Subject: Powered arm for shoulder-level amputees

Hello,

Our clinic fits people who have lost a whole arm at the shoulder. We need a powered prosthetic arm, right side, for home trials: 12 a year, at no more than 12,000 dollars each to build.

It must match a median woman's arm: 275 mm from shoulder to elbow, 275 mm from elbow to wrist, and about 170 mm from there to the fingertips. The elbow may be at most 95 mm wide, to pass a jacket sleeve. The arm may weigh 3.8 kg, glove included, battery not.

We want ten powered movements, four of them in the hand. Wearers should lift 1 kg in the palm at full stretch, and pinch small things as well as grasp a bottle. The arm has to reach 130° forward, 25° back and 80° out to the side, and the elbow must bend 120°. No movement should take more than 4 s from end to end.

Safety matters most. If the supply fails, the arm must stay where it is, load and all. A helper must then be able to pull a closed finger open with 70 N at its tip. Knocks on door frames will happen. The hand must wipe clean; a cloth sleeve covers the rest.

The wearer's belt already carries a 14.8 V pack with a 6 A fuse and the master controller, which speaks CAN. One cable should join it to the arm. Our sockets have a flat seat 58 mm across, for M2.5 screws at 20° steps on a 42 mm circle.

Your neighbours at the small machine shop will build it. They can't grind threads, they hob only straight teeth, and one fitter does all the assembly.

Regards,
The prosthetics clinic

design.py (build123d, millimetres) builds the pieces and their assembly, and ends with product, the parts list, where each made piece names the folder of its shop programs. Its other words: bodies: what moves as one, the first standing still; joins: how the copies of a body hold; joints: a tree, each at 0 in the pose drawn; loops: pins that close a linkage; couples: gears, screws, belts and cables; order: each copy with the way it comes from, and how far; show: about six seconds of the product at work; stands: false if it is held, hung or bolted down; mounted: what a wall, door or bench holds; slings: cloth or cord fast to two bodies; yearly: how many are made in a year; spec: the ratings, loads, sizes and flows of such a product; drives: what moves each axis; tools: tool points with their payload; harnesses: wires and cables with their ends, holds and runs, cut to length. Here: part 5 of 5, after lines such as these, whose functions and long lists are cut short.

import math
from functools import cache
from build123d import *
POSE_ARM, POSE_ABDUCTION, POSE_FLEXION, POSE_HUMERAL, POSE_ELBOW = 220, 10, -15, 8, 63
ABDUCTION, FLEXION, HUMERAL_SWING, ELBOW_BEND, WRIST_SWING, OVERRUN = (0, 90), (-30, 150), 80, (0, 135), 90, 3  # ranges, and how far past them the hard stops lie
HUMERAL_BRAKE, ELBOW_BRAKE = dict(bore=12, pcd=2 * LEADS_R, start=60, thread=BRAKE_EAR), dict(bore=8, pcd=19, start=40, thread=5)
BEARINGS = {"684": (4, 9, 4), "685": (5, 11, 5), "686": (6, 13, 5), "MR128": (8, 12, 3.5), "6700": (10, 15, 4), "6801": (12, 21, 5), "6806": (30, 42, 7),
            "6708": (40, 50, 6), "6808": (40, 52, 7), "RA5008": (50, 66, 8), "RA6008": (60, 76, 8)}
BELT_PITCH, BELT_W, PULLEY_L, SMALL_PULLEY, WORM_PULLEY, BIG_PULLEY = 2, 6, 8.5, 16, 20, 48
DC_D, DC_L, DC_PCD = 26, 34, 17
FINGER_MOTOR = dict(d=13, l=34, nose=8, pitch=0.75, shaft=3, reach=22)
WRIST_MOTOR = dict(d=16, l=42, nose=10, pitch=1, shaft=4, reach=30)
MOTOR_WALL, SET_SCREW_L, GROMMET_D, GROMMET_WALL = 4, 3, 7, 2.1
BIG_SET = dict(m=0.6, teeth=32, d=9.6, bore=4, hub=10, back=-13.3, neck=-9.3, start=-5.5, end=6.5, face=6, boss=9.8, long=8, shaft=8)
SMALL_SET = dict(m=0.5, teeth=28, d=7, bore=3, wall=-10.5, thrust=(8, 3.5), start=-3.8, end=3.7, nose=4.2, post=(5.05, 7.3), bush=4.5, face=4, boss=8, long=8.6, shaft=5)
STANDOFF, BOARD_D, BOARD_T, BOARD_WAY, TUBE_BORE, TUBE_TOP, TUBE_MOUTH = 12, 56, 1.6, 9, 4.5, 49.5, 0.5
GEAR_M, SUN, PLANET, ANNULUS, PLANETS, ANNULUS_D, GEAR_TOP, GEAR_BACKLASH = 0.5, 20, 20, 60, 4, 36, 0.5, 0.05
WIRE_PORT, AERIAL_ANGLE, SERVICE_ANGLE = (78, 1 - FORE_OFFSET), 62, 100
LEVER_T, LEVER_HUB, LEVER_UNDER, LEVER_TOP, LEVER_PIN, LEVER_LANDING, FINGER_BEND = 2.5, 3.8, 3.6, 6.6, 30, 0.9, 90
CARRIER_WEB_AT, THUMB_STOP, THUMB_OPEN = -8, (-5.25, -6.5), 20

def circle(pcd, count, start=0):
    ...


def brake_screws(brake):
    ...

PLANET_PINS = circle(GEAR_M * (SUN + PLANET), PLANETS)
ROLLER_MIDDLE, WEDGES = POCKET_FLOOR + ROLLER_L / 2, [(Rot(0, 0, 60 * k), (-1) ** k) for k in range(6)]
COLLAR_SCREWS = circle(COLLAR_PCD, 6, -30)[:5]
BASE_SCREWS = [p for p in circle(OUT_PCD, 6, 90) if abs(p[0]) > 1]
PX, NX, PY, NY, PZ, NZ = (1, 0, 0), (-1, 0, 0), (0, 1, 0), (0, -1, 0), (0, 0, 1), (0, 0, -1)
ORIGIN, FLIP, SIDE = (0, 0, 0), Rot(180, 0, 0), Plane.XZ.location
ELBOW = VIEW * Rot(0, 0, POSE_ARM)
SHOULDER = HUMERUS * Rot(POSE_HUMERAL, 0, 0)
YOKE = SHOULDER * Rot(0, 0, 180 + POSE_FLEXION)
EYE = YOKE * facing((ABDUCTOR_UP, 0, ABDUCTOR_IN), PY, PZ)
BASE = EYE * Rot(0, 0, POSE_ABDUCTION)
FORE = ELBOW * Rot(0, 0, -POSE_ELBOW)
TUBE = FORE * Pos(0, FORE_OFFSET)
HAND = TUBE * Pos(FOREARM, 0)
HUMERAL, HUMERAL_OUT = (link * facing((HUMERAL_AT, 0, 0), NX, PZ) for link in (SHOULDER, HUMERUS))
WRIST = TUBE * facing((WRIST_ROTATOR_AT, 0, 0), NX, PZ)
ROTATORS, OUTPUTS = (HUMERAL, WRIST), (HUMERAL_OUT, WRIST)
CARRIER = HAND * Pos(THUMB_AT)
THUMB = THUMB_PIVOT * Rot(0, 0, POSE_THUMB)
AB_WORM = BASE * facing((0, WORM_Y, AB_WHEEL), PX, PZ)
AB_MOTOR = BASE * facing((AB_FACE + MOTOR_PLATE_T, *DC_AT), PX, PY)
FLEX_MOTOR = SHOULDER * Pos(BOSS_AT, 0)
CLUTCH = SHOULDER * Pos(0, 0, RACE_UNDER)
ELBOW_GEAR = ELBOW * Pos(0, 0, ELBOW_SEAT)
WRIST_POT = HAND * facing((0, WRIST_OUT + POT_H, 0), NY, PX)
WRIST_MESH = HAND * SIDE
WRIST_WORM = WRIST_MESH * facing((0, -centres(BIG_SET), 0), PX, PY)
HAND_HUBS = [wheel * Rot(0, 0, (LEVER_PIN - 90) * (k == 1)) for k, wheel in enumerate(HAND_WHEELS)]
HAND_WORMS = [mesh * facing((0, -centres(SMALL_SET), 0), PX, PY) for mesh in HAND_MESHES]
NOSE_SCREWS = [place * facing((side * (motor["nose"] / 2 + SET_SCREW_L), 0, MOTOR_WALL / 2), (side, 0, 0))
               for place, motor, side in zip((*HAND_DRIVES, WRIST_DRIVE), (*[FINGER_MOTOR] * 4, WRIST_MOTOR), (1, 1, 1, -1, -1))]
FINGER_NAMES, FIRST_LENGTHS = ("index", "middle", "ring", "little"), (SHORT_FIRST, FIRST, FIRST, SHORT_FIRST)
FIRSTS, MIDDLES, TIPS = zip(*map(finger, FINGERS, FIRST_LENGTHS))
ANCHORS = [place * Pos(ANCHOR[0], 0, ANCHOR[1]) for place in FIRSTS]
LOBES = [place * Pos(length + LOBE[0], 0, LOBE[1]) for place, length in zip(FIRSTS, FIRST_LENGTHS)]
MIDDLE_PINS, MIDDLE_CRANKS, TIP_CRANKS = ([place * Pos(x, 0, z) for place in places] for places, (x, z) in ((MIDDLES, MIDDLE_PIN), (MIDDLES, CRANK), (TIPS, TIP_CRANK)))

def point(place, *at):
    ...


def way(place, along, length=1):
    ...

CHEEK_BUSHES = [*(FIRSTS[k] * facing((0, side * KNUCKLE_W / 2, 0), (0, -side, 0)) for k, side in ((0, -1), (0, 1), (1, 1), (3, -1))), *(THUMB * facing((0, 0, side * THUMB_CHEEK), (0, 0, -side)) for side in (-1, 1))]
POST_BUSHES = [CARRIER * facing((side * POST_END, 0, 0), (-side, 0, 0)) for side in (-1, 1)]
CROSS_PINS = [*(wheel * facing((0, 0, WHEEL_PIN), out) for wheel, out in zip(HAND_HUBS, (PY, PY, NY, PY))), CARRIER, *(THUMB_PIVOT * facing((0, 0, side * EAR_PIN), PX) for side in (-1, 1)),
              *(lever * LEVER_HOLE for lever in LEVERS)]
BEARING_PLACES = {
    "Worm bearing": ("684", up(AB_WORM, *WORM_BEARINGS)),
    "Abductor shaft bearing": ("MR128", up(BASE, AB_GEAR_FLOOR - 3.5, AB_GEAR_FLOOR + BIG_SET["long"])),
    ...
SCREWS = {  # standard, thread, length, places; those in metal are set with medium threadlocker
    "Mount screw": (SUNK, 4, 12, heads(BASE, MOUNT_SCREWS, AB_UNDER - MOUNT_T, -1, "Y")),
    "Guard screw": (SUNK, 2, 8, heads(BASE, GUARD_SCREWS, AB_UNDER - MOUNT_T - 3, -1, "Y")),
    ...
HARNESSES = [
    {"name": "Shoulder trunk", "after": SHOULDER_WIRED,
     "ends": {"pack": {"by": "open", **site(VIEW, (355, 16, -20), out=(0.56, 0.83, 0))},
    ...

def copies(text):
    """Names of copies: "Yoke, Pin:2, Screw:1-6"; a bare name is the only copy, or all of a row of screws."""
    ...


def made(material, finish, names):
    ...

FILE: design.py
def unit(bought, material, *parts):
    """The parts of one bought unit: name, finish, grams and, if it has them, threads."""
    return {name: {"bought": bought, "material": material, "finish": finish, "grams": grams, **({"threads": threads} if threads else {})} for name, finish, grams, *threads in parts}


def thread(male, d, pitch, start, end, at=(0, 0)):
    return {"male": male, "d": d, "pitch": pitch, "from": [*at, start], "to": [*at, end]}


def strain_wave(joint, bought, grams):
    return unit(f"strain wave reducer, {bought}", "alloy steel", *zip((f"{joint} circular spline", f"{joint} flexspline", f"{joint} wave generator"), ("grey steel", "bright steel", "bright steel"), grams))


def gear_motor(name, bought, motor, grams, shaft_grams):
    return unit(bought, "steel", (name, "nickel", grams, thread(True, motor["nose"], motor["pitch"], 0, MOTOR_WALL)), (f"{name} shaft", "steel", shaft_grams))


def holding_brake(name, brake):
    return unit(f"spring-applied holding brake 24 x 10, D bore {brake['bore']}, 0.07 N m, 15 V, 0.25 A to release", "steel",
                (name, "blackened steel", 21, *(thread(False, 2, 0.4, 0, -brake["thread"], at) for at in brake_screws(brake))), (f"{name} hub", "steel", 2))


OTHER_BEARINGS = {"MR128": ("shielded ball bearing", 1), "6700": ("sealed ball bearing", 2), "6801": ("sealed ball bearing", 6), "6806": ("sealed ball bearing", 24), "6708": ("sealed ball bearing", 23),
                  "6808": ("sealed four-point thin section bearing", 31), "RA5008": ("crossed roller bearing", 80), "RA6008": ("crossed roller bearing", 90)}


def bearing(name, size):
    if size not in OTHER_BEARINGS:
        return {f"{name} {ring}": {"bought": f"BEARING {size}"} for ring in ("outer", "inner")}
    kind, grams = OTHER_BEARINGS[size]
    return unit(f"{kind} {size}, " + " x ".join(map(str, BEARINGS[size])), "bearing steel", (f"{name} outer", "ground steel", 0.6 * grams), (f"{name} inner", "ground steel", 0.4 * grams))


ALLOY, SOFT_ALLOY, WHITE, GLOVE = "aluminium 7075-T6", "aluminium 6061-T6", "#e8e4da plastic", "#e0ddd8 frosted clear"
PIECES = {
    **made(ALLOY, "aluminium", "Harness mount, Abductor hub, Pivot cap, Yoke, Shoulder hub, Spider, Rotator hub, Elbow hub, Inner plate, Outer plate, Wrist support, Output arm, Palm frame, "
           "Knuckle, Index phalanx, Thumb carrier, Metacarpal, Rotator shaft, Planet carrier"),
    **made(SOFT_ALLOY, "aluminium", "Worm housing, Worm cover, Motor plate, Abductor barrel, Shoulder housing, Shoulder clamp, Reactor plate, Shoulder collar, Control housing, Humeral carrier, "
           "Wrist carrier, Wrist clamp, Motor housing, Motor cap, Humeral mount, Elbow housing, Elbow ring, Elbow clamp, Elbow cap, Forearm frame, Wrist ring, Sensor tube, Sensor bracket"),
    **made(ALLOY, "dark grey anodised aluminium", "Humeral clamp, First phalanx"),
    "Little phalanx": {"folder": "short_phalanx", "material": ALLOY, "finish": "dark grey anodised aluminium"},
    **made("stainless steel 303", "stainless steel", "Worm shaft, Clutch washer"),
    **made("titanium grade 2", "grey steel", "Abductor shaft, Flexor shaft, Flexor rotor shaft, Elbow rotor shaft, Wrist shaft"),
    **made("stainless steel 304", "stainless steel", "First link, Short link, Tip link"),
    **made("alloy steel 42CrMo4", "steel", "Sun gear, Ring gear, Short shaft, Knuckle shaft, Thumb shaft, Thumb pivot, Wheel hub, Wrist wheel hub, Drive lever"),
    **made("case-hardening steel 16MnCr5", "steel", "Abductor worm, Wrist worm, Small worm"),
    **made("bearing steel 100Cr6", "steel", "Clutch race, Clutch hexagon"),
    **made("nitriding steel 31CrMoV9", "grey steel", "Wrist worm wheel, Small worm wheel"),  # bar quenched and tempered, then nitrided; they run in a grease with molybdenum disulphide
    **made("phosphor bronze", "bronze", "Large worm wheel, Clutch cage, Planet gear, Cheek bush, Post bush"),
    **made("spring steel", "steel", "Roller spring, Finger spring"),
    **made("PA12", WHITE, "Mount guard, Shoulder cover, Wire saddle, Inner cover, Outer cover, Forearm panel, Aerial cap, Service cap, Wrist cover, Wrist back cover, Palm cover, Back cover, Thumb guard, Nail, Thumb nail"),
    **made("PA12", "#3a3d42 plastic", "Middle phalanx, Tip phalanx"),
    **made("PA12", "#66727c plastic", "Thumb"),
    **made("PA12", "black plastic", "Lead clamp, Well bush, Tail bush, Lead bush, Elbow bush, Port bush, Wrist bush"),
    **made("TPU", "#c0281e plastic", "Elastic pad"),  # urethane of 98 Shore A, as in a jaw coupling: 5.6 MPa at the shoulder's rated torque
    **made("silicone", "black plastic", "Motor boot"),
    **made("silicone", GLOVE, "Glove cuff, Glove thumb, Glove first, Glove short, Glove tip"),
    **made("silicone", "#dcd6cc plastic", "Glove palm, Glove knuckles"),
    **made("FR4", "green", "Joint board, Hand board"),
    **strain_wave("Abductor", "cup component set 17, 80 to 1, 22 N m, hub bored 8, boss with 2 dowel holes", (75, 30, 45)),
    **strain_wave("Shoulder", "cup component set 17, 100 to 1, 24 N m, hub bored 8, boss with 2 dowel holes", (75, 30, 45)),
    **strain_wave("Rotator", "cup component set 14, 100 to 1, 7.8 N m, bored 10", (45, 18, 27)),
    **strain_wave("Elbow", "short cup component set 17, 80 to 1, 15 N m, plug bored 26, boss with 2 dowel holes", (52, 13, 19)),
    **unit("frameless torque motor 40 x 8, bore 17, 0.1 N m, Hall sensors, wound for 15 V, 3000 rpm, 2.1 A", "steel", ("Stator", "copper", 61), ("Rotor", "nickel", 22.4)),
    **unit("frameless torque motor 40 x 8, bore 17, 0.1 N m, Hall sensors, wound for 15 V, 5400 rpm", "steel", ("Elbow stator", "copper", 61), ("Elbow rotor", "nickel", 22.4)),
    **holding_brake("Humeral brake", HUMERAL_BRAKE),
    **holding_brake("Elbow brake", ELBOW_BRAKE),
    **unit("brushed DC motor 26 x 34, 15 V, 14400 rpm, 0.028 N m, 2.8 A, with encoder", "steel", ("Abductor motor", "black paint", 86, *(thread(False, 2.5, 0.45, 0, 4.5, at) for at in circle(DC_PCD, 2, 90))),
           ("Abductor motor shaft", "steel", 2.2), ("Abductor motor terminals", "yellow plastic", 2)),
    **gear_motor("Wrist motor", "planetary gear motor 16 x 42, 15 V, 480 rpm, 0.16 N m, with encoder", WRIST_MOTOR, 42, 2.7),
    **gear_motor("Hand motor", "planetary gear motor 13 x 34, 15 V, 290 rpm, 0.13 N m at 0.35 A, 0.3 N m for seconds, with encoder", FINGER_MOTOR, 22, 1.2),
    **unit("timing pulley GT2, 20 teeth, no hub, one flange, D bore 4", "aluminium", ("Abductor pulley", "aluminium", 2.3)),
    **unit("timing pulley GT2, 16 teeth, no hub, one flange, D bore 4", "aluminium", ("Motor pulley", "aluminium", 1.3)),
    **unit("timing pulley GT2, 16 teeth, no hub, one flange, D bore 5", "aluminium", ("Rotor pulley", "aluminium", 1.3)),
    **unit("timing pulley GT2, 48 teeth, no hub, bore 21", "aluminium", ("Clutch pulley", "aluminium", 8)),
    "Abductor belt": {"bought": "timing belt round-tooth 2 mm, 6 wide, endless, 80 long, 40 teeth", "material": "rubber", "finish": "black rubber", "grams": 0.6, "flexible": True},
    "Shoulder belt": {"bought": "timing belt round-tooth 2 mm, 6 wide, endless, 190 long, 95 teeth", "material": "rubber", "finish": "black rubber", "grams": 1.4, "flexible": True},
    **unit("hollow-shaft potentiometer 16 x 5.5, bore 6, 10 kohm", "plastic", ("Potentiometer", "black plastic", 2), ("Potentiometer rotor", "grey steel", 0.5)),
    **unit("membrane ring potentiometer 79 x 72 with flat tail, 10 kohm", "PET", ("Membrane potentiometer", "#14aab4 plastic", 1.2)),
    **unit("membrane arc potentiometer R 21.8, 100 degrees, with flat tail, 10 kohm", "PET", ("Abductor potentiometer", "#14aab4 plastic", 0.2)),
    **unit("spring wiper M4 for membrane potentiometers", "steel", ("Wiper", "steel", 0.7, thread(True, 4, 0.7, 0.8, 9))),
    **unit("linear Hall probe 6 x 6, 3.3 V", "plastic", ("Torque sensor", "black plastic", 0.3)),
    **unit("thrust ball bearing F3-8M, 3 x 8 x 3.5", "bearing steel", ("Hand thrust bearing", "ground steel", 0.5), ("Hand thrust washer", "ground steel", 0.3)),
    **unit("thrust ball bearing F4-9M, 4 x 9 x 4", "bearing steel", ("Wrist thrust bearing", "ground steel", 0.8), ("Wrist thrust washer", "ground steel", 0.4)),
    **unit("flanged plain bush 3 x 4.5 x 3, flange 7.5 x 0.75", "plastic", ("Hand worm bush", "dark grey plastic", 0.1)),
    **unit("plain bush 4 x 5.5 x 4", "plastic", ("Wrist worm bush", "dark grey plastic", 0.1)),
    **unit("bearing roller 3 x 4.5", "bearing steel", ("Clutch roller", "ground steel", 0.25)),
    **unit("hexagon standoff M2.5 x 12, male and female", "brass", ("Standoff", "nickel", 1.4, thread(True, 2.5, 0.45, 0, -6), thread(False, 2.5, 0.45, STANDOFF, STANDOFF - 6))),
    "Circlip": {"bought": "external circlip DIN 471, 10 x 1", "material": "spring steel", "finish": "blackened steel", "grams": 0.4, "flexible": True},
    "Grommet": {"bought": "rubber grommet for a hole of 7, bore 4", "material": "rubber", "finish": "black rubber", "grams": 0.2, "flexible": True},
    "Split grommet": {"bought": "split rubber grommet for a hole of 7, bore 4", "material": "rubber", "finish": "black rubber", "grams": 0.2, "flexible": True},
    "Magnet": {"bought": "MAGNET 2x2"},
    "Planet pin": {"bought": "ISO2338 3x12"},
    "Dowel": {"bought": "ISO2338 3x8"},
    "Large dowel": {"bought": "ISO2338 4x8"},
    "Knuckle dowel": {"bought": "ISO2338 2.5x6"},
    "Pinch nut": {"bought": "ISO4032 M2.5", "finish": "blackened steel"},
    "Small wave washer": {"bought": "wave washer for a bearing of 9, 8 N", "material": "spring steel", "finish": "blackened steel", "grams": 0.03, "flexible": True},
    "Rotator wave washer": {"bought": "wave washer for a bearing of 15, 12 N", "material": "spring steel", "finish": "blackened steel", "grams": 0.06, "flexible": True},
    **unit("coiled spring pin 1.5 x 8, heavy duty, ISO 8748, 1.9 kN", "spring steel", ("Cross pin", "blackened steel", 0.08)),
    **unit("coiled spring pin 1.2 x 8, ISO 8750, 0.9 kN", "spring steel", ("Hub pin", "blackened steel", 0.05)),
    "Tolerance ring": {"bought": "split tolerance ring for torque limiting 9 x 10 x 5, slips at 3.2 N m", "material": "stainless steel", "finish": "stainless steel", "grams": 0.25, "flexible": True},
    "Wrist tolerance ring": {"bought": "split tolerance ring for torque limiting 12 x 13 x 5, slips at 4 N m", "material": "stainless steel", "finish": "stainless steel", "grams": 0.33, "flexible": True},
    **unit("brass-tipped set screw M2 x 3", "stainless steel", ("Nose screw", "stainless steel", 0.05, thread(True, 2, 0.4, 0, -SET_SCREW_L))),
    **unit("hardened dowel pin 2 m6 x 12, steel, ISO 8734", "bearing steel", ("Long pin", "ground steel", 0.3)),
    **unit("hardened dowel pin 2 m6 x 6, steel, ISO 8734", "bearing steel", ("Short pin", "ground steel", 0.15)),
    "Set screw": {"bought": "ISO4026 M2x3"},
    **{ring: entry for name, (size, _) in BEARING_PLACES.items() for ring, entry in bearing(name, size).items()},
    **{name: {"bought": f"{standard} M{d}x{length}", "finish": "blackened steel"} for name, (standard, d, length, _) in SCREWS.items()},
    **unit("thread-forming screw for plastics, countersunk, 2 x 8", "stainless steel", ("Nail screw", "stainless steel", 0.2, thread(True, 2, -0.9, -1.3, -8))),
}


def rotator_fixed(k):
    six, three, two = (f"{n * k - n + 1}-{n * k}" for n in (6, 3, 2))
    return (f"Motor housing:{k}, Motor cap:{k}, Lead bush:{k}, Stator:{k + 1}, Rotator circular spline:{k}, Potentiometer:{k}, Joint board:{k}, Standoff:{three}, Rotator main bearing outer:{k}, "
            f"Rotator shaft bearing outer:{two}, Rotator wave washer:{k}, Rotator spline screw:{six}, Rotator clamp screw:{six}, Motor cap screw:{three}, Board screw:{three}")


def rotator_output(k):
    return f"Rotator hub:{k}, Rotator flexspline:{k}, Sensor tube:{k}, Potentiometer rotor:{k}, Rotator main bearing inner:{k}, Rotator cup screw:{6 * k - 5}-{6 * k}"


def rotator_rotor(k):
    return f"Rotator shaft:{k}, Rotor:{k + 1}, Rotator wave generator:{k}, Circlip:{k}, Rotator shaft bearing inner:{2 * k - 1}-{2 * k}"


FIRST_BONES = ["Index phalanx", "First phalanx:1", "First phalanx:2", "Little phalanx"]
FIRST_LINKS = ["Short link:1", "First link:1", "First link:2", "Short link:2"]
FIRST_SKINS = ["Glove short:1", "Glove first:1", "Glove first:2", "Glove short:2"]
HAND_AXES = ("index", "fingers", "thumb abduction", "thumb flexion")
NUMBERED = list(enumerate(FINGER_NAMES, 1))

BODIES = {
    "mount": "Harness mount",
    "abductor motor": "Abductor motor shaft, Motor pulley",
    "abductor worm": "Worm shaft, Abductor worm, Set screw, Abductor pulley:1, Worm bearing inner:1-2",
    "abductor wave": "Abductor shaft, Large worm wheel:1, Abductor wave generator, Abductor shaft bearing inner:1-2",
    "yoke": "Yoke, Pivot cap:1-2, Rear pivot screw, Front pivot screw, Abductor hub, Abductor flexspline, Cup screw, Large dowel:3-6, Abductor main bearing inner, Abductor pivot bearing inner, "
            "Shoulder hub, Shoulder flexspline, Yoke screw, Wiper:1-2, Shoulder main bearing inner, Flange bearing outer",
    # Here and in the elbow, spider and circular spline really turn up to 1.5 degrees against their pads
    "upper arm": "Shoulder housing, Shoulder clamp, Shoulder clamp screw, Membrane potentiometer, Reactor plate, Reactor screw, Shoulder cover, Shoulder cover screw, Shoulder collar, Tail screw, "
                 "Collar screw, Shoulder circular spline, Spider:1, Shoulder spider screw, Elastic pad:1-8, Magnet:1-2, Torque sensor, Clutch race, Shoulder belt, Stator:1, Well bush, Tail bush, "
                 "Shoulder main bearing outer, Flexor shaft bearing outer, Boss bearing outer, Pulley bearing outer, Control housing, Grommet, Control housing screw, Humeral carrier, Humeral clamp, "
                 "Dowel:1-2, Small wave washer:1, Humeral brake, Humeral brake screw, Lead bush:3, " + rotator_fixed(1),
    # Cage and rollers really lead or lag the hexagon by their play
    "flexor wave": "Flexor shaft, Shoulder wave generator, Clutch hexagon, Clutch cage, Clutch washer, Clutch screw, Clutch roller:1-6, Roller spring:1-6, Clutch pulley, Flange bearing inner, Flexor shaft bearing inner",
    "flexor rotor": "Flexor rotor shaft, Rotor:1, Rotor pulley, Boss bearing inner, Pulley bearing inner",
    "humeral rotor": rotator_rotor(1) + ", Humeral brake hub",
    "elbow housing": "Humeral mount, Humeral mount screw, Wire saddle, Tongue screw, Elbow housing, Elbow ring, Elbow clamp, Elbow ring screw, Elbow cap, Elbow cap screw, Ring gear, "
                     "Elbow circular spline, Spider:2, Elbow spider screw, Elastic pad:9-16, Elbow stator, Potentiometer rotor:3, Elbow main bearing outer, Elbow rotor bearing outer, "
                     "Elbow cap bearing outer, Small wave washer:2, Elbow brake, Elbow brake screw, Magnet:3-4, Torque sensor:2, Dowel:3-4, Trunnion bearing inner, Elbow bush, " + rotator_output(1),
    "elbow rotor": "Elbow rotor shaft, Elbow rotor, Sun gear, Elbow brake hub, Elbow rotor bearing inner, Elbow cap bearing inner",
    "planet carrier": "Elbow wave generator, Planet carrier, Planet pin:1-4, Planet carrier bearing outer",
    **{f"planet {k}": f"Planet gear:{k}" for k in range(1, PLANETS + 1)},
    "forearm": "Forearm frame, Elbow hub, Elbow flexspline, Elbow cup screw, Inner plate, Outer plate, Elbow output screw, Plate screw, Inner cover, Outer cover, Elbow cover screw, Centre screw, Potentiometer:3, "
               "Elbow main bearing inner, Planet carrier bearing inner, Trunnion bearing outer, Forearm panel, Panel screw, Aerial cap, Service cap, Port bush, Forearm screw, Wrist carrier, Wrist clamp, "
               "Dowel:5-8, Sensor bracket, Bracket screw, " + rotator_fixed(2),
    "wrist rotor": rotator_rotor(2),
    "wrist": "Wrist ring, Wrist support, Wrist bush, Split grommet, Wrist base screw, Hand board, Hand board screw, Wrist motor, Nose screw:5, Wrist thrust bearing:1-2, Wrist worm bush, "
             "Wrist bearing outer:1-2, Wrist cover, Wrist back cover, Wrist cover screw, Wrist back screw, Potentiometer:4, Glove cuff, "
             + rotator_output(2),
    "wrist worm": "Wrist motor shaft, Wrist worm, Wrist thrust washer:1-2",
    "hand": "Palm frame, Output arm, Wrist shaft, Wrist worm wheel, Wrist wheel hub, Wrist tolerance ring, Potentiometer rotor:4, Wrist bearing inner:1-2, Hand screw, Palm cover, Palm screw, Back cover, Back screw, Hand motor:1-3, Knuckle:1-4, "
            "Hand thrust bearing:1-3, Hand worm bush:1-3, Cheek bush:1-4, Post bush:1-2, Knuckle dowel:1-8, Knuckle screw, Long pin:1, Long pin:5, Long pin:9, Long pin:13, Glove palm, Glove knuckles, "
            "Nose screw:1-3, Thumb guard, Thumb guard screw",
    **{f"{axis} worm": f"Hand motor shaft:{k}, Small worm:{k}, Hand thrust washer:{k}" for k, axis in enumerate(HAND_AXES, 1)},
    "index": "Index phalanx, Short shaft, Small worm wheel:1, Wheel hub:1, Tolerance ring:1, Cross pin:1, Hub pin:1-2, Short pin:1, Glove short:1",
    # In a grasp each of these fingers really lags its lever by up to 15 degrees, against its spring
    "fingers": "First phalanx:1-2, Little phalanx, Knuckle shaft, Small worm wheel:2, Wheel hub:2, Tolerance ring:2, Cross pin:2, Drive lever:1-3, Cross pin:8-10, Finger spring:1-3, "
               "Short pin:3, Short pin:5, Short pin:7, Short pin:9-11, Glove first:1-2, Glove short:2",
    **{f"{name} middle": f"Middle phalanx:{k}, Long pin:{4 * k - 2}-{4 * k}" for k, name in NUMBERED},
    **{f"{name} tip": f"Tip phalanx:{k}, Short pin:{2 * k}, Glove tip:{k}, Nail:{k}, Nail screw:{k}" for k, name in NUMBERED},
    **{f"{name} link": FIRST_LINKS[k - 1] for k, name in NUMBERED},
    **{f"{name} tip link": f"Tip link:{k}" for k, name in NUMBERED},
    "thumb carrier": "Thumb carrier, Thumb shaft, Small worm wheel:3-4, Wheel hub:3-4, Tolerance ring:3-4, Thumb pivot, Cross pin:3-7, Long pin:17",
    "thumb": "Metacarpal, Cheek bush:5-6, Hand motor:4, Nose screw:4, Hand thrust bearing:4, Hand worm bush:4, Thumb, Thumb screw, Thumb nail, Nail screw:5, Glove thumb",
}

# One outer ring of each rotor slides against a wave washer; the others sit line to line against their shoulders, with a drop of retaining compound
PRESSED = {  # cuff, thumb and tips of the glove are drawn as fitted; they are rolled on, and their shape and the nails hold them
    "Worm housing": "Worm bearing outer:1-2, Abductor shaft bearing outer:1, Large dowel:1-2",
    "Worm cover": "Abductor shaft bearing outer:2, Abductor pivot bearing outer",
    "Abductor motor": "Motor boot",
    "Abductor shaft": "Abductor shaft bearing inner:1-2",
    "Abductor barrel": "Abductor main bearing outer",
    "Abductor hub": "Abductor main bearing inner, Large dowel:3-4",
    "Pivot cap:1": "Abductor pivot bearing inner",
    "Shoulder hub": "Shoulder main bearing inner, Flange bearing outer, Large dowel:5-6",
    "Shoulder housing": "Dowel:1-2",
    "Reactor plate": "Flexor shaft bearing outer, Clutch race",
    "Flexor shaft": "Flange bearing inner, Flexor shaft bearing inner",
    "Flexor rotor shaft": "Boss bearing inner, Pulley bearing inner",
    **{f"Motor housing:{k}": f"Rotator shaft bearing outer:{2 * k - 1}" for k in (1, 2)},
    **{f"Rotator shaft:{k}": f"Rotator shaft bearing inner:{2 * k - 1}-{2 * k}" for k in (1, 2)},
    **{f"Rotator hub:{k}": f"Rotator main bearing inner:{k}" for k in (1, 2)},
    **{f"Sensor tube:{k}": f"Potentiometer rotor:{k}" for k in (1, 2)},
    "Elbow housing": "Elbow rotor bearing outer, Dowel:3-4",
    "Elbow cap": "Trunnion bearing inner, Potentiometer rotor:3",
    "Elbow rotor shaft": "Elbow rotor bearing inner, Elbow cap bearing inner",
    "Planet carrier": "Planet pin:1-4, Planet carrier bearing outer",
    "Elbow hub": "Elbow main bearing inner, Dowel:7-8",
    "Forearm frame": "Dowel:5-6",
    "Wrist support": "Wrist bearing outer:1-2, Wrist worm bush",
    "Wrist shaft": "Wrist bearing inner:1-2, Potentiometer rotor:4",
    "Wrist tolerance ring": "Wrist wheel hub, Wrist worm wheel",
    "Palm frame": "Hand worm bush:1-3, Post bush:1-2, Knuckle dowel:1-8",
    "Metacarpal": "Hand worm bush:4, Cheek bush:5-6",
    "Knuckle:1": "Cheek bush:1-2",
    "Knuckle:2": "Cheek bush:3",
    "Knuckle:4": "Cheek bush:4",
    **{f"Tolerance ring:{k}": f"Wheel hub:{k}, Small worm wheel:{k}" for k, _ in NUMBERED},
    **{f"Drive lever:{k}": f"Cross pin:{k + 7}" for k in (1, 2, 3)},
    "Short shaft": "Cross pin:1, Hub pin:1-2",
    "Knuckle shaft": "Cross pin:2, Cross pin:8-10",
    "Thumb shaft": "Cross pin:3, Cross pin:5",
    "Thumb pivot": "Cross pin:4, Cross pin:6-7",
    **{f"Wheel hub:{k}": f"Cross pin:{k}" for k, _ in NUMBERED},
    "Index phalanx": "Hub pin:1-2",
    "Thumb carrier": "Cross pin:5-7",
    **dict(zip(FIRST_BONES, FIRST_SKINS)),
    **{f"Tip phalanx:{k}": f"Glove tip:{k}" for k, _ in NUMBERED},
    "Wrist ring": "Glove cuff",
    "Thumb": "Glove thumb",
}
GLUED = {  # metal seats take a retaining compound that a puller can break; pins in nylon take epoxy, and the glove covers their ends
    "Abductor motor shaft": "Motor pulley",
    "Worm shaft": "Abductor pulley:1, Worm bearing inner:1-2",
    "Worm cover": "Abductor potentiometer",
    "Abductor shaft": "Large worm wheel:1, Abductor wave generator",
    "Flexor shaft": "Shoulder wave generator, Clutch hexagon",
    "Clutch cage": "Clutch pulley",
    **{f"Rotator hub:{k}": f"Sensor tube:{k}" for k in (1, 2)},
    "Shoulder housing": "Stator:1, Membrane potentiometer, Tail bush",
    "Flexor rotor shaft": "Rotor:1, Rotor pulley",
    "Spider:1": "Magnet:1-2, Elastic pad:1-8",
    "Spider:2": "Magnet:3-4, Elastic pad:9-16",
    "Reactor plate": "Torque sensor, Well bush, Pulley bearing outer",
    **{f"Motor housing:{k}": f"Stator:{k + 1}" for k in (1, 2)},
    **{f"Rotator shaft:{k}": f"Rotor:{k + 1}, Rotator wave generator:{k}" for k in (1, 2)},
    **{f"Motor cap:{k}": f"Potentiometer:{k}, Lead bush:{k}" for k in (1, 2)},
    "Humeral brake hub": "Rotator shaft:1",
    "Lead bush:3": "Motor cap:1",
    "Humeral mount": "Wire saddle",
    "Elbow housing": "Elbow stator, Ring gear, Torque sensor:2",
    "Elbow rotor shaft": "Elbow rotor, Sun gear, Elbow brake hub",
    "Planet carrier": "Elbow wave generator",
    "Elbow hub": "Planet carrier bearing inner",
    "Inner plate": "Trunnion bearing outer",
    "Sensor bracket": "Potentiometer:3",
    "Elbow cap": "Elbow bush",
    "Forearm frame": "Aerial cap, Service cap, Port bush",
    "Wrist support": "Wrist bush, Potentiometer:4, Wrist motor",  # the gear motors' noses take threadlocker
    "Palm frame": "Hand motor:1-3",
    "Metacarpal": "Hand motor:4",
    "Wrist shaft": "Wrist wheel hub, Output arm",
    "Thumb carrier": "Long pin:17",
    **{f"Knuckle:{k}": f"Long pin:{4 * k - 3}" for k, _ in NUMBERED},
    **{FIRST_BONES[k - 1]: f"Short pin:{2 * k - 1}" for k, _ in NUMBERED},
    **{f"Short pin:{k + 8}": FIRST_BONES[k] for k in (1, 2, 3)},
    **{f"Middle phalanx:{k}": f"Long pin:{4 * k - 2}-{4 * k}" for k, _ in NUMBERED},
    **{f"Tip phalanx:{k}": f"Short pin:{2 * k}" for k, _ in NUMBERED},
    # All the glove's seams take a silicone adhesive, those round the index and the fingertips too, and it comes off in one piece
    "Glove palm": "Glove cuff, Glove knuckles, Glove thumb",
    "Glove knuckles": ", ".join(FIRST_SKINS[1:]),
}
FOLDING = [  # sections of the glove that hug two links and fold between them
    ("Glove palm", "hand", "wrist"),
    ("Glove knuckles", "hand", "fingers"),
    ("Glove thumb", "thumb", "hand"),
    *((FIRST_SKINS[k - 1], "index" if k == 1 else "fingers", f"{name} middle") for k, name in NUMBERED),
    *((f"Glove tip:{k}", f"{name} tip", f"{name} middle") for k, name in NUMBERED),
]


def hinge(name, on, moves, place, axis=PZ, span=None, pose=0):
    return {"name": name, "type": "hinge", "on": on, "moves": moves, "at": point(place), "axis": way(place, axis), **({"range": [end - pose for end in span]} if span else {})}


def spindle(name, on, place, axis=PZ):
    return hinge(name, on, name, place, axis)


def couple(follows, drive, ratio, between, **more):
    return {"follows": follows, "drive": drive, "ratio": ratio, "between": copies(between), **more}


def wave_couple(follows, drive, ratio, gear, k=1):
    return couple(follows, drive, -ratio, f"{gear} wave generator:{k}, {gear} flexspline:{k}", unit=True)


def drive(joint, by, rated, peak, speed, brake):
    return {"joint": joint, "by": copies(by), "rated": rated, "peak": peak, "speed": speed, "brake": brake}


def put(text, place=None, *moves, **more):
    """A step of the order; the moves lead from where the piece sits outward, in the frame of place."""
    return {"put": copies(text), **({"path": [way(place, move) for move in moves]} if place else {}), **more}


def slide(text, place, travel):
    return put(text, place, (0, 0, travel))


def seat(name, k, travel):
    return slide(f"{name} outer:{k}, {name} inner:{k}", BEARING_PLACES[name][1][k - 1], travel)


def screw_in(text):
    """Screws that all go in the same way."""
    name, _, k = copies(text)[0].rpartition("-")
    return slide(text, SCREWS[name][3][int(k) - 1], 90)


def group(name, first, *steps):
    return {"group": name, "steps": [put(first), *steps]}


def worm_steps(name, worm, k, thrusts, place, side, screw):
    """The bush goes into its post, the thrust bearings and the worm are laid in from that side, and the motor is screwed in through them and locked."""
    aside = (30 * side, 0, 0)
    return [put(f"{name} worm bush:{k}", place, (0, 0, -5), aside), *(put(f"{name} thrust bearing:{n}, {name} thrust washer:{n}", place, aside) for n in thrusts),
            put(f"{worm}:{k}", place, aside), slide(f"{name} motor:{k}, {name} motor shaft:{k}", place, -100), slide(f"Nose screw:{screw}", NOSE_SCREWS[screw - 1], 30)]


def rotator_steps(k, name, *brake):
    place, six, three = ROTATORS[k - 1], f"{6 * k - 5}-{6 * k}", f"{3 * k - 2}-{3 * k}"
    return [
        group(f"{name} rotor", f"Rotator shaft:{k}", slide(f"Rotor:{k + 1}", place, 30)),
        group(f"{name} output", f"Rotator hub:{k}", seat("Rotator main bearing", k, -20), slide(f"Rotator flexspline:{k}", place, 20), screw_in(f"Rotator cup screw:{six}"),
              slide(f"Sensor tube:{k}", place, 40)),
        group(f"{name} cap", f"Motor cap:{k}", slide(f"Rotator wave washer:{k}", place, -10), seat("Rotator shaft bearing", 2 * k, -10), slide(f"Lead bush:{k}", place, 10), *brake),
        group(f"{name} rotator", f"Motor housing:{k}", seat("Rotator shaft bearing", 2 * k - 1, 30), slide(f"Stator:{k + 1}", place, 30), slide(f"@{name} rotor", place, 50),
              slide(f"@{name} cap", place, 20), screw_in(f"Motor cap screw:{three}"), slide(f"Standoff:{three}", place, 20), slide(f"Rotator wave generator:{k}", place, -20),
              slide(f"Circlip:{k}", place, -10), slide(f"Rotator circular spline:{k}", place, -20), slide(f"{name} carrier", place, -50), screw_in(f"Rotator spline screw:{six}"),
              slide(f"@{name} output", place, -80), slide(f"{name} clamp", place, -20), screw_in(f"Rotator clamp screw:{six}"),
              slide(f"Potentiometer:{k}, Potentiometer rotor:{k}", place, 20), slide(f"Joint board:{k}", place, 20), screw_in(f"Board screw:{three}")),
    ]


def bush_steps(name, places, *numbers):
    return [slide(f"{name} bush:{k}", places[k - 1], -6) for k in numbers]


def cross_pins(*numbers):
    return [slide(f"Cross pin:{k}", CROSS_PINS[k - 1], 30) for k in numbers]


KNUCKLE_BUSHES = {1: (1, 2), 2: (3,), 4: (4,)}


def finger_steps(k, name):
    first, middle, tip, knuckle = FIRSTS[k - 1], MIDDLES[k - 1], TIPS[k - 1], f"@knuckle {k}" if k in KNUCKLE_BUSHES else f"Knuckle:{k}"

    def pin(text):
        return put(text, HAND, (0, 20, 0))
    return group(f"{name} finger", FIRST_BONES[k - 1], slide(FIRST_LINKS[k - 1], first, 20), slide(knuckle, HAND, -20), pin(f"Long pin:{4 * k - 3}"),
                 *[slide(f"Finger spring:{k - 1}", first, 20), slide(f"Drive lever:{k - 1}", first, 20)] * (k > 1),
                 put(f"Tip link:{k}", middle, (20, 0, 0)), pin(f"Short pin:{2 * k - 1}"), put(f"Tip phalanx:{k}", tip, (20, 0, 0)), pin(f"Short pin:{2 * k}"),
                 slide(f"Middle phalanx:{k}", middle, -20), pin(f"Long pin:{4 * k - 2}-{4 * k}"))


def finger_skin_steps(k):
    return [put(FIRST_SKINS[k - 1], FIRSTS[k - 1], (90, 0, 0)), put(f"Glove tip:{k}", TIPS[k - 1], (30, 0, 0)), slide(f"Nail:{k}", TIPS[k - 1], -20), screw_in(f"Nail screw:{k}")]


ORDER = [
    # Abductor; its two pulleys have one flange each, on opposite sides, so the belt slides onto the first and the motor's slides into the belt
    group("abductor motor", "Abductor motor, Abductor motor shaft, Abductor motor terminals", slide("Motor plate", AB_MOTOR, -20), screw_in("Motor screw"), slide("Motor pulley", AB_MOTOR, -20)),
    group("abductor wave", "Abductor shaft", slide("Abductor wave generator", BASE, 40)),
    group("worm cover", "Worm cover", seat("Abductor shaft bearing", 2, -10), seat("Abductor pivot bearing", 1, 10)),
    group("abductor output", "Abductor hub", slide("Large dowel:3-4", BASE, 20)),
    group("barrel", "Abductor barrel", seat("Abductor main bearing", 1, 40), slide("@abductor output", BASE, 40), slide("Abductor flexspline", BASE, 40), screw_in("Cup screw:1-4")),
    put("Worm housing"), put("Large dowel:1-2", BASE, (0, -20, 0)), seat("Worm bearing", 1, -25), seat("Worm bearing", 2, 25), seat("Abductor shaft bearing", 1, 30), slide("Abductor worm", BASE, 30), slide("Worm shaft", AB_WORM, -80),
    slide("Set screw", BASE, 30), put("Large worm wheel:1", BASE, (0, 1.9, 0), (0, 0, 30)), slide("@abductor wave", BASE, -40), slide("@worm cover", BASE, 20), screw_in("Worm cover screw"),
    slide("Abductor pulley:1", AB_WORM, 20), slide("Abductor belt", AB_WORM, 20), slide("@abductor motor", AB_WORM, 30), screw_in("Motor plate screw"), slide("Motor boot", AB_MOTOR, 50),
    slide("Abductor circular spline", BASE, -20), slide("@barrel", BASE, -30), screw_in("Barrel screw"), slide("Lead clamp", BASE, 20), screw_in("Lead clamp screw"),
    screw_in("Pinch screw"), put("Pinch nut", BASE, (10, 0, 0)), slide("Abductor potentiometer", BASE, 20),
    put("Harness mount", BASE, (0, -20, 0)), screw_in("Mount screw"), put("Mount guard", BASE, (0, -20, 0)), screw_in("Guard screw"),
    # Shoulder flexor; the rotor's bearings are pressed onto it by their inner rings, and slide into their seats
    group("shoulder output", "Shoulder hub", slide("Large dowel:5-6", SHOULDER, -20), seat("Shoulder main bearing", 1, 30), seat("Flange bearing", 1, 20), slide("Shoulder flexspline", SHOULDER, -20),
          screw_in("Cup screw:5-8")),
    group("shoulder spline", "Spider:1", slide("Magnet:1-2", SHOULDER, -10), slide("Elastic pad:1-8", SHOULDER, -10), slide("Shoulder circular spline", SHOULDER, 10), screw_in("Shoulder spider screw")),
    group("flexor wave", "Flexor shaft", slide("Shoulder wave generator", SHOULDER, -40)),
    group("flexor rotor", "Flexor rotor shaft", slide("Rotor:1", SHOULDER, 30), seat("Boss bearing", 1, 20), seat("Pulley bearing", 1, -30)),
    group("reactor", "Reactor plate", seat("Flexor shaft bearing", 1, 20), slide("Clutch race", SHOULDER, -20), slide("Torque sensor, Well bush", SHOULDER, -20)),
    group("cage", "Clutch cage", slide("Clutch pulley", SHOULDER, -20), *(put(f"Roller spring:{k}", CLUTCH * turn, (10, 0, 0)) for k, (turn, _) in enumerate(WEDGES, 1)),
          slide("Clutch roller:1-6", SHOULDER, 20)),  # grease holds them in their pockets
    group("shoulder", "Shoulder housing", slide("Dowel:1-2", SHOULDER, -20), slide("@shoulder output", SHOULDER, 50), slide("Shoulder clamp", SHOULDER, 20), screw_in("Shoulder clamp screw"),
          slide("Membrane potentiometer", SHOULDER, 20), slide("Yoke", SHOULDER, 20), screw_in("Yoke screw"), slide("Wiper", SHOULDER, 60), slide("@flexor wave", SHOULDER, -50),
          slide("@shoulder spline", SHOULDER, -40), slide("Small wave washer:1", SHOULDER, -70), slide("Stator:1", SHOULDER, -60), slide("@flexor rotor", SHOULDER, -70), slide("@reactor", SHOULDER, -40),
          screw_in("Reactor screw"), slide("Clutch hexagon", SHOULDER, -20), slide("@cage", SHOULDER, -20), slide("Rotor pulley", SHOULDER, -20),
          slide("Shoulder belt", SHOULDER, -20), slide("Clutch washer", SHOULDER, -20), screw_in("Clutch screw"),
          put("Tail bush", SHOULDER, (10, 0, 0)), put("Shoulder collar", SHOULDER, (40, 0, 0)), screw_in("Tail screw")),
    slide("@shoulder", YOKE, -120), slide("Pivot cap:1", EYE, 40), slide("Pivot cap:2", EYE, -40), screw_in("Front pivot screw"), screw_in("Rear pivot screw"), slide("Wiper:2", EYE, 20),
    # Humeral rotator
    *rotator_steps(1, "Humeral", slide("Lead bush:3", HUMERAL, 10), slide("Humeral brake, Humeral brake hub", HUMERAL, -20), screw_in("Humeral brake screw")),
    group("upper arm", "@Humeral rotator", slide("Control housing", HUMERAL, 60), put("Grommet", in_place="opened"), *(screw_in(f"Control housing screw:{k}") for k in range(1, 5))),
    slide("@upper arm", HUMERAL, -20),  # the board is plugged through the housing's open end, before this goes into the collar
    *(put(f"Collar screw:{k}", SHOULDER, (-25, 0, 0), (0, 2 * y, 2 * z)) for k, (y, z) in enumerate(COLLAR_SCREWS, 1)),
    slide("Humeral mount", HUMERAL, -20), screw_in("Humeral mount screw"),
    # Elbow; the rotor's upper bearing is pressed onto it by its inner ring, and the cap slides over it
    group("elbow rotor", "Elbow rotor shaft", slide("Elbow rotor", ELBOW, -30), slide("Elbow brake, Elbow brake hub", ELBOW, 20), seat("Elbow cap bearing", 1, 10)),
    group("elbow cap", "Elbow cap", slide("Small wave washer:2", ELBOW, -10)),
    group("planet carrier", "Elbow wave generator", slide("Planet carrier", ELBOW, 10), seat("Planet carrier bearing", 1, -10), slide("Planet pin:1-4", ELBOW, 20)),
    group("elbow spline", "Spider:2", slide("Magnet:3-4", ELBOW, 10), slide("Elastic pad:9-16", ELBOW, 10), slide("Elbow circular spline", ELBOW, -10), screw_in("Elbow spider screw")),
    group("elbow output", "Elbow hub", slide("Dowel:7-8", ELBOW, 20), seat("Elbow main bearing", 1, -20), slide("Elbow flexspline", ELBOW, 20), screw_in("Elbow cup screw")),
    group("elbow", "Elbow housing", slide("Dowel:3-4", ELBOW, -20), slide("Torque sensor:2", ELBOW, 40),
          seat("Elbow rotor bearing", 1, 30), slide("Ring gear", ELBOW, -20), slide("Elbow stator", ELBOW, 30), slide("@elbow rotor", ELBOW, 40), slide("@elbow cap", ELBOW, 20),
          screw_in("Elbow cap screw"), screw_in("Elbow brake screw"), seat("Trunnion bearing", 1, 30), slide("Elbow bush", ELBOW, 20),
          slide("Sun gear", ELBOW, -20), slide("Planet gear:1-4", ELBOW, -20), slide("@elbow spline", ELBOW, -20),
          slide("@planet carrier", ELBOW, -20), slide("Elbow ring", ELBOW, -20), slide("@elbow output", ELBOW, -30), slide("Elbow clamp", ELBOW, -20), screw_in("Elbow ring screw")),
    slide("@elbow", HUMERAL, -40), screw_in("Tongue screw"), slide("Wire saddle", ELBOW, 30),
    # Forearm and wrist rotator
    group("forearm frame", "Forearm frame", put("Port bush", TUBE, (0, 0, -9), (130, 0, 0))),
    slide("Outer plate", FORE, -20), screw_in("Elbow output screw"), put("@forearm frame", FORE, (80, 0, 0)), slide("Dowel:5-6", FORE, -20), screw_in("Plate screw:3-4"),
    slide("Inner plate", FORE, 30), screw_in("Plate screw:1-2"),
    *rotator_steps(2, "Wrist"),
    slide("@Wrist rotator", WRIST, -90), *(screw_in(f"Forearm screw:{k}") for k in range(1, 5)),
    # Wrist flexor
    group("wrist flexor", "Wrist support", put("Wrist bush", HAND, (10, 0, 0), (0, 0, 30)), seat("Wrist bearing", 1, 10), seat("Wrist bearing", 2, -10),
          *worm_steps("Wrist", "Wrist worm", 1, (1, 2), WRIST_WORM, -1, 5)),
    slide("Wrist ring", WRIST, -20), slide("@wrist flexor", WRIST, -40), *(put(f"Wrist base screw:{k}", HAND, (35, 0, 0), (0, 0, 6 * z)) for k, (_, z) in enumerate(BASE_SCREWS, 1)),
    put("Hand board", HAND, (0, 0, 18.5), (16, 0, 0), (0, 0, 40)), screw_in("Hand board screw"),
    group("wrist wheel", "Wrist wheel hub", slide("Wrist tolerance ring", WRIST_MESH, 15), slide("Wrist worm wheel", WRIST_MESH, 15)),
    slide("@wrist wheel", HAND, 40), put("Output arm", HAND, (30, 0, 0)), slide("Wrist shaft", WRIST_MESH, 60), slide("Potentiometer:4, Potentiometer rotor:4", WRIST_POT, -20),
    # Hand
    *(group(f"knuckle {k}", f"Knuckle:{k}", *bush_steps("Cheek", CHEEK_BUSHES, *bushes)) for k, bushes in KNUCKLE_BUSHES.items()),
    *(group(f"wheel {k}", f"Wheel hub:{k}", slide(f"Tolerance ring:{k}", hub, 15), slide(f"Small worm wheel:{k}", hub, 15)) for k, hub in enumerate(HAND_HUBS, 1)),
    *(finger_steps(k, name) for k, name in NUMBERED),
    group("thumb", "Metacarpal", *bush_steps("Cheek", CHEEK_BUSHES, 5, 6), *worm_steps("Hand", "Small worm", 4, [4], HAND_WORMS[3], -1, 4), put("@wheel 4", THUMB, (0, 30, 0)),
          put("Thumb", THUMB, (50, 0, 0)), screw_in("Thumb screw"), put("Thumb carrier", HAND, (0, 30, 0)), slide("Thumb pivot", HAND, 40), *cross_pins(4, 6, 7)),
    group("hand", "Palm frame", *bush_steps("Post", POST_BUSHES, 1, 2), slide("Knuckle dowel:1-8", HAND, -20),
          *(step for k in (1, 2, 3) for step in worm_steps("Hand", "Small worm", k, [k], HAND_WORMS[k - 1], 1, k)),
          slide("@index finger", HAND, 50), slide("@wheel 1", HAND, 40), put("Short shaft:1", HAND, (0, -40, 0)),
          *(slide(f"@{name} finger", HAND, 90) for name in FINGER_NAMES[1:]), slide("@wheel 2", HAND, 90), put("Knuckle shaft", HAND, (0, 70, 0)), screw_in("Knuckle screw"), *cross_pins(1, 2, 8, 9, 10),
          *(put(f"Short pin:{k}", HAND, (0, side * 7, 0), (0, 0, 30)) for k, side in ((9, -1), (10, 1), (11, 1))),
          slide("Hub pin:1-2", HAND, 30), slide("@thumb", HAND, 90), slide("@wheel 3", HAND, 90), put("Thumb shaft", HAND, (-60, 0, 0)), *cross_pins(3, 5), put("Long pin:17", HAND, (-30, 0, 0))),
    put("@hand", HAND, (60, 0, 0)), screw_in("Hand screw"), put("Split grommet", in_place="opened"),

    # Covers and glove
    slide("Shoulder cover", SHOULDER, -30), screw_in("Shoulder cover screw"), slide("Sensor bracket", FORE, 20), screw_in("Bracket screw"),
    slide("Potentiometer:3, Potentiometer rotor:3", FORE, 20), slide("Inner cover", FORE, 20),
    slide("Outer cover", FORE, -20), screw_in("Centre screw"), *(screw_in(f"Elbow cover screw:{k}") for k in range(1, 5)),
    put("Forearm panel", TUBE, (0, 40, 0)), screw_in("Panel screw:1-3"), screw_in("Panel screw:4-6"),
    slide("Aerial cap", TUBE * Rot(AERIAL_ANGLE, 0, 0), 20), slide("Service cap", TUBE * Rot(SERVICE_ANGLE, 0, 0), 20),
    slide("Wrist cover", HAND, 50), screw_in("Wrist cover screw"), slide("Wrist back cover", HAND, -50), screw_in("Wrist back screw"),
    slide("Thumb guard", HAND, 40), screw_in("Thumb guard screw"), slide("Palm cover", HAND, 90), screw_in("Palm screw"), slide("Back cover", HAND, -30), screw_in("Back screw"),
    *(put(f"Glove {section}", in_place="opened") for section in ("cuff", "palm", "knuckles", "thumb")), slide("Thumb nail", THUMB, 20), screw_in("Nail screw:5"),
    *(step for k, _ in NUMBERED for step in finger_skin_steps(k)),
]

MAIN_AXES = ("abduction", "shoulder flexion", "humeral rotation", "elbow", "wrist rotation", "wrist flexion", *HAND_AXES)
ELBOW_RATIO = 80
IN_HOUSING = ELBOW_RATIO / (ELBOW_RATIO + 1)  # the planet carrier's turn in the housing, for one on its journal


def pose(seconds, *angles):
    return {"move": dict(zip(MAIN_AXES, angles)), "seconds": seconds}


product = {
    "name": "Powered prosthetic arm",
    "yearly": 12,
    "pieces": PIECES,
    "bodies": {name: copies(text) for name, text in BODIES.items()},
    "joins": [[*copies(piece), other, how] for how, joins in (("press", PRESSED), ("glue", GLUED)) for piece, others in joins.items() for other in copies(others)],
    "joints": [
        hinge("abduction", "mount", "yoke", EYE, NZ, ABDUCTION, POSE_ABDUCTION),
        hinge("shoulder flexion", "yoke", "upper arm", SHOULDER, NZ, FLEXION, POSE_FLEXION),
        hinge("humeral rotation", "upper arm", "elbow housing", HUMERAL, PZ, (-HUMERAL_SWING, HUMERAL_SWING), POSE_HUMERAL),
        hinge("elbow", "elbow housing", "forearm", ELBOW, NZ, ELBOW_BEND, POSE_ELBOW),
        hinge("wrist rotation", "forearm", "wrist", WRIST, PZ, (-WRIST_SWING, WRIST_SWING)),
        hinge("wrist flexion", "wrist", "hand", WRIST_MESH, PZ, (-50, 50)),
        hinge("index", "hand", "index", FIRSTS[0], NY, (0, FINGER_BEND)),
        hinge("fingers", "hand", "fingers", FIRSTS[2], NY, (0, FINGER_BEND)),
        hinge("thumb abduction", "hand", "thumb carrier", CARRIER, NX, (0, 125)),  # the pad faces the index near 105 degrees, and index and middle finger at the end
        hinge("thumb flexion", "thumb carrier", "thumb", THUMB, PZ, (0, 70), THUMB_OPEN),
        spindle("abductor wave", "mount", BASE, NZ),
        spindle("abductor worm", "mount", AB_WORM * FLIP),
        spindle("abductor motor", "mount", AB_MOTOR, NZ),
        spindle("flexor wave", "upper arm", SHOULDER),
        spindle("flexor rotor", "upper arm", FLEX_MOTOR),
        spindle("humeral rotor", "upper arm", HUMERAL),
        spindle("planet carrier", "forearm", ELBOW_GEAR, NZ),
        spindle("elbow rotor", "elbow housing", ELBOW, NZ),
        *(spindle(f"planet {k}", "planet carrier", ELBOW * Pos(*at), NZ) for k, at in enumerate(PLANET_PINS, 1)),
        spindle("wrist rotor", "forearm", WRIST),
        spindle("wrist worm", "wrist", WRIST_WORM),
        *(spindle(f"{axis} worm", on, worm) for axis, on, worm in zip(HAND_AXES, ("hand", "hand", "hand", "thumb"), HAND_WORMS)),
        *(spindle(f"{name} {part}", on, places[k - 1], NY) for k, name in NUMBERED for first in ["index" if k == 1 else "fingers"]
          for part, on, places in (("middle", first, MIDDLE_PINS), ("tip", f"{name} middle", TIPS), ("link", "hand", ANCHORS), ("tip link", first, LOBES))),
    ],
    "loops": [{"between": [f"{name} {link}", f"{name} {bone}"], "at": point(cranks[k - 1]), "axis": way(HAND, NY)}
              for k, name in NUMBERED for link, bone, cranks in (("link", "middle", MIDDLE_CRANKS), ("tip link", "tip", TIP_CRANKS))],
    "couples": [
        wave_couple("abductor wave", "abduction", 80, "Abductor"),
        couple("abductor worm", "abductor wave", -BIG_SET["teeth"], "Abductor worm, Large worm wheel:1"),
        couple("abductor motor", "abductor worm", WORM_PULLEY / SMALL_PULLEY, "Motor pulley, Abductor pulley", belt="Abductor belt-1"),
        wave_couple("flexor wave", "shoulder flexion", 100, "Shoulder"),
        couple("flexor rotor", "flexor wave", BIG_PULLEY / SMALL_PULLEY, "Rotor pulley, Clutch pulley", belt="Shoulder belt-1"),
        wave_couple("humeral rotor", "humeral rotation", 100, "Rotator"),
        wave_couple("planet carrier", "elbow", ELBOW_RATIO + 1, "Elbow"),  # it is journalled on the output
        *(couple(f"planet {k}", "planet carrier", -ANNULUS / PLANET * IN_HOUSING, f"Planet gear:{k}, Ring gear", planet=True) for k in range(1, PLANETS + 1)),
        couple("elbow rotor", "planet carrier", (1 + ANNULUS / SUN) * IN_HOUSING, "Sun gear, Planet gear:1", planet=True),
        wave_couple("wrist rotor", "wrist rotation", 100, "Rotator", 2),
        couple("wrist worm", "wrist flexion", -BIG_SET["teeth"], "Wrist worm, Wrist worm wheel"),
        *(couple(f"{axis} worm", axis, -SMALL_SET["teeth"], f"Small worm:{k}, Small worm wheel:{k}") for k, axis in enumerate(HAND_AXES, 1)),
    ],
    # Peaks are at the drivers' current limits, and speeds without load; a greased worm passes on 0.33 to 0.45 of the power, a strain wave gear 0.7 to 0.75
    # "brake" is a worm that locks itself, the flexor's clutch, or a holding brake; the payload puts 0.9 N m on the wrist rotator, a third of what turns its gear back
    "drives": [
        drive("abduction", "Abductor motor, Abductor motor shaft", 20, 22, 27, True),
        drive("shoulder flexion", "Stator:1, Rotor:1", 20, 28, 60, True),
        drive("humeral rotation", "Stator:2, Rotor:2", 7, 10, 90, True),
        drive("elbow", "Elbow stator, Elbow rotor", 15, 17, 100, True),
        drive("wrist rotation", "Stator:3, Rotor:3", 7, 10, 150, False),
        drive("wrist flexion", "Wrist motor, Wrist motor shaft", 1.7, 2.4, 90, True),
        *(drive(axis, f"Hand motor:{k}, Hand motor shaft:{k}", 1.3, 2.6, 62, True) for k, axis in enumerate(HAND_AXES, 1)),
    ],
    "tools": [{"on": "Palm frame-1", "at": point(HAND, 65, 15, 40), "payload_kg": 1}],
    "order": ORDER,
    "harnesses": HARNESSES,
    "show": [
        pose(1.7, 12, 55, 0, -30, 0, -20, 0, 0, 102, -15),
        pose(0.8, 12, 55, 0, -30, 0, -20, 30, 46, 102, 20.5),
        pose(1.4, 30, 75, 30, 55, 50, 25, 30, 46, 102, 20.5),
        pose(1.4, 0, 0, 0, 0, 0, 0, 30, 46, 102, 20.5),
        pose(1.7, 0, 0, 0, 0, 0, 0, 0, 0, 0, 0),
    ],
    "slings": [[*copies(skin), *links] for skin, *links in FOLDING],
    "stands": False,
    "mounted": ["Harness mount-1"],
    "spec": {"grams": 3800, "volts": 14.8},
}
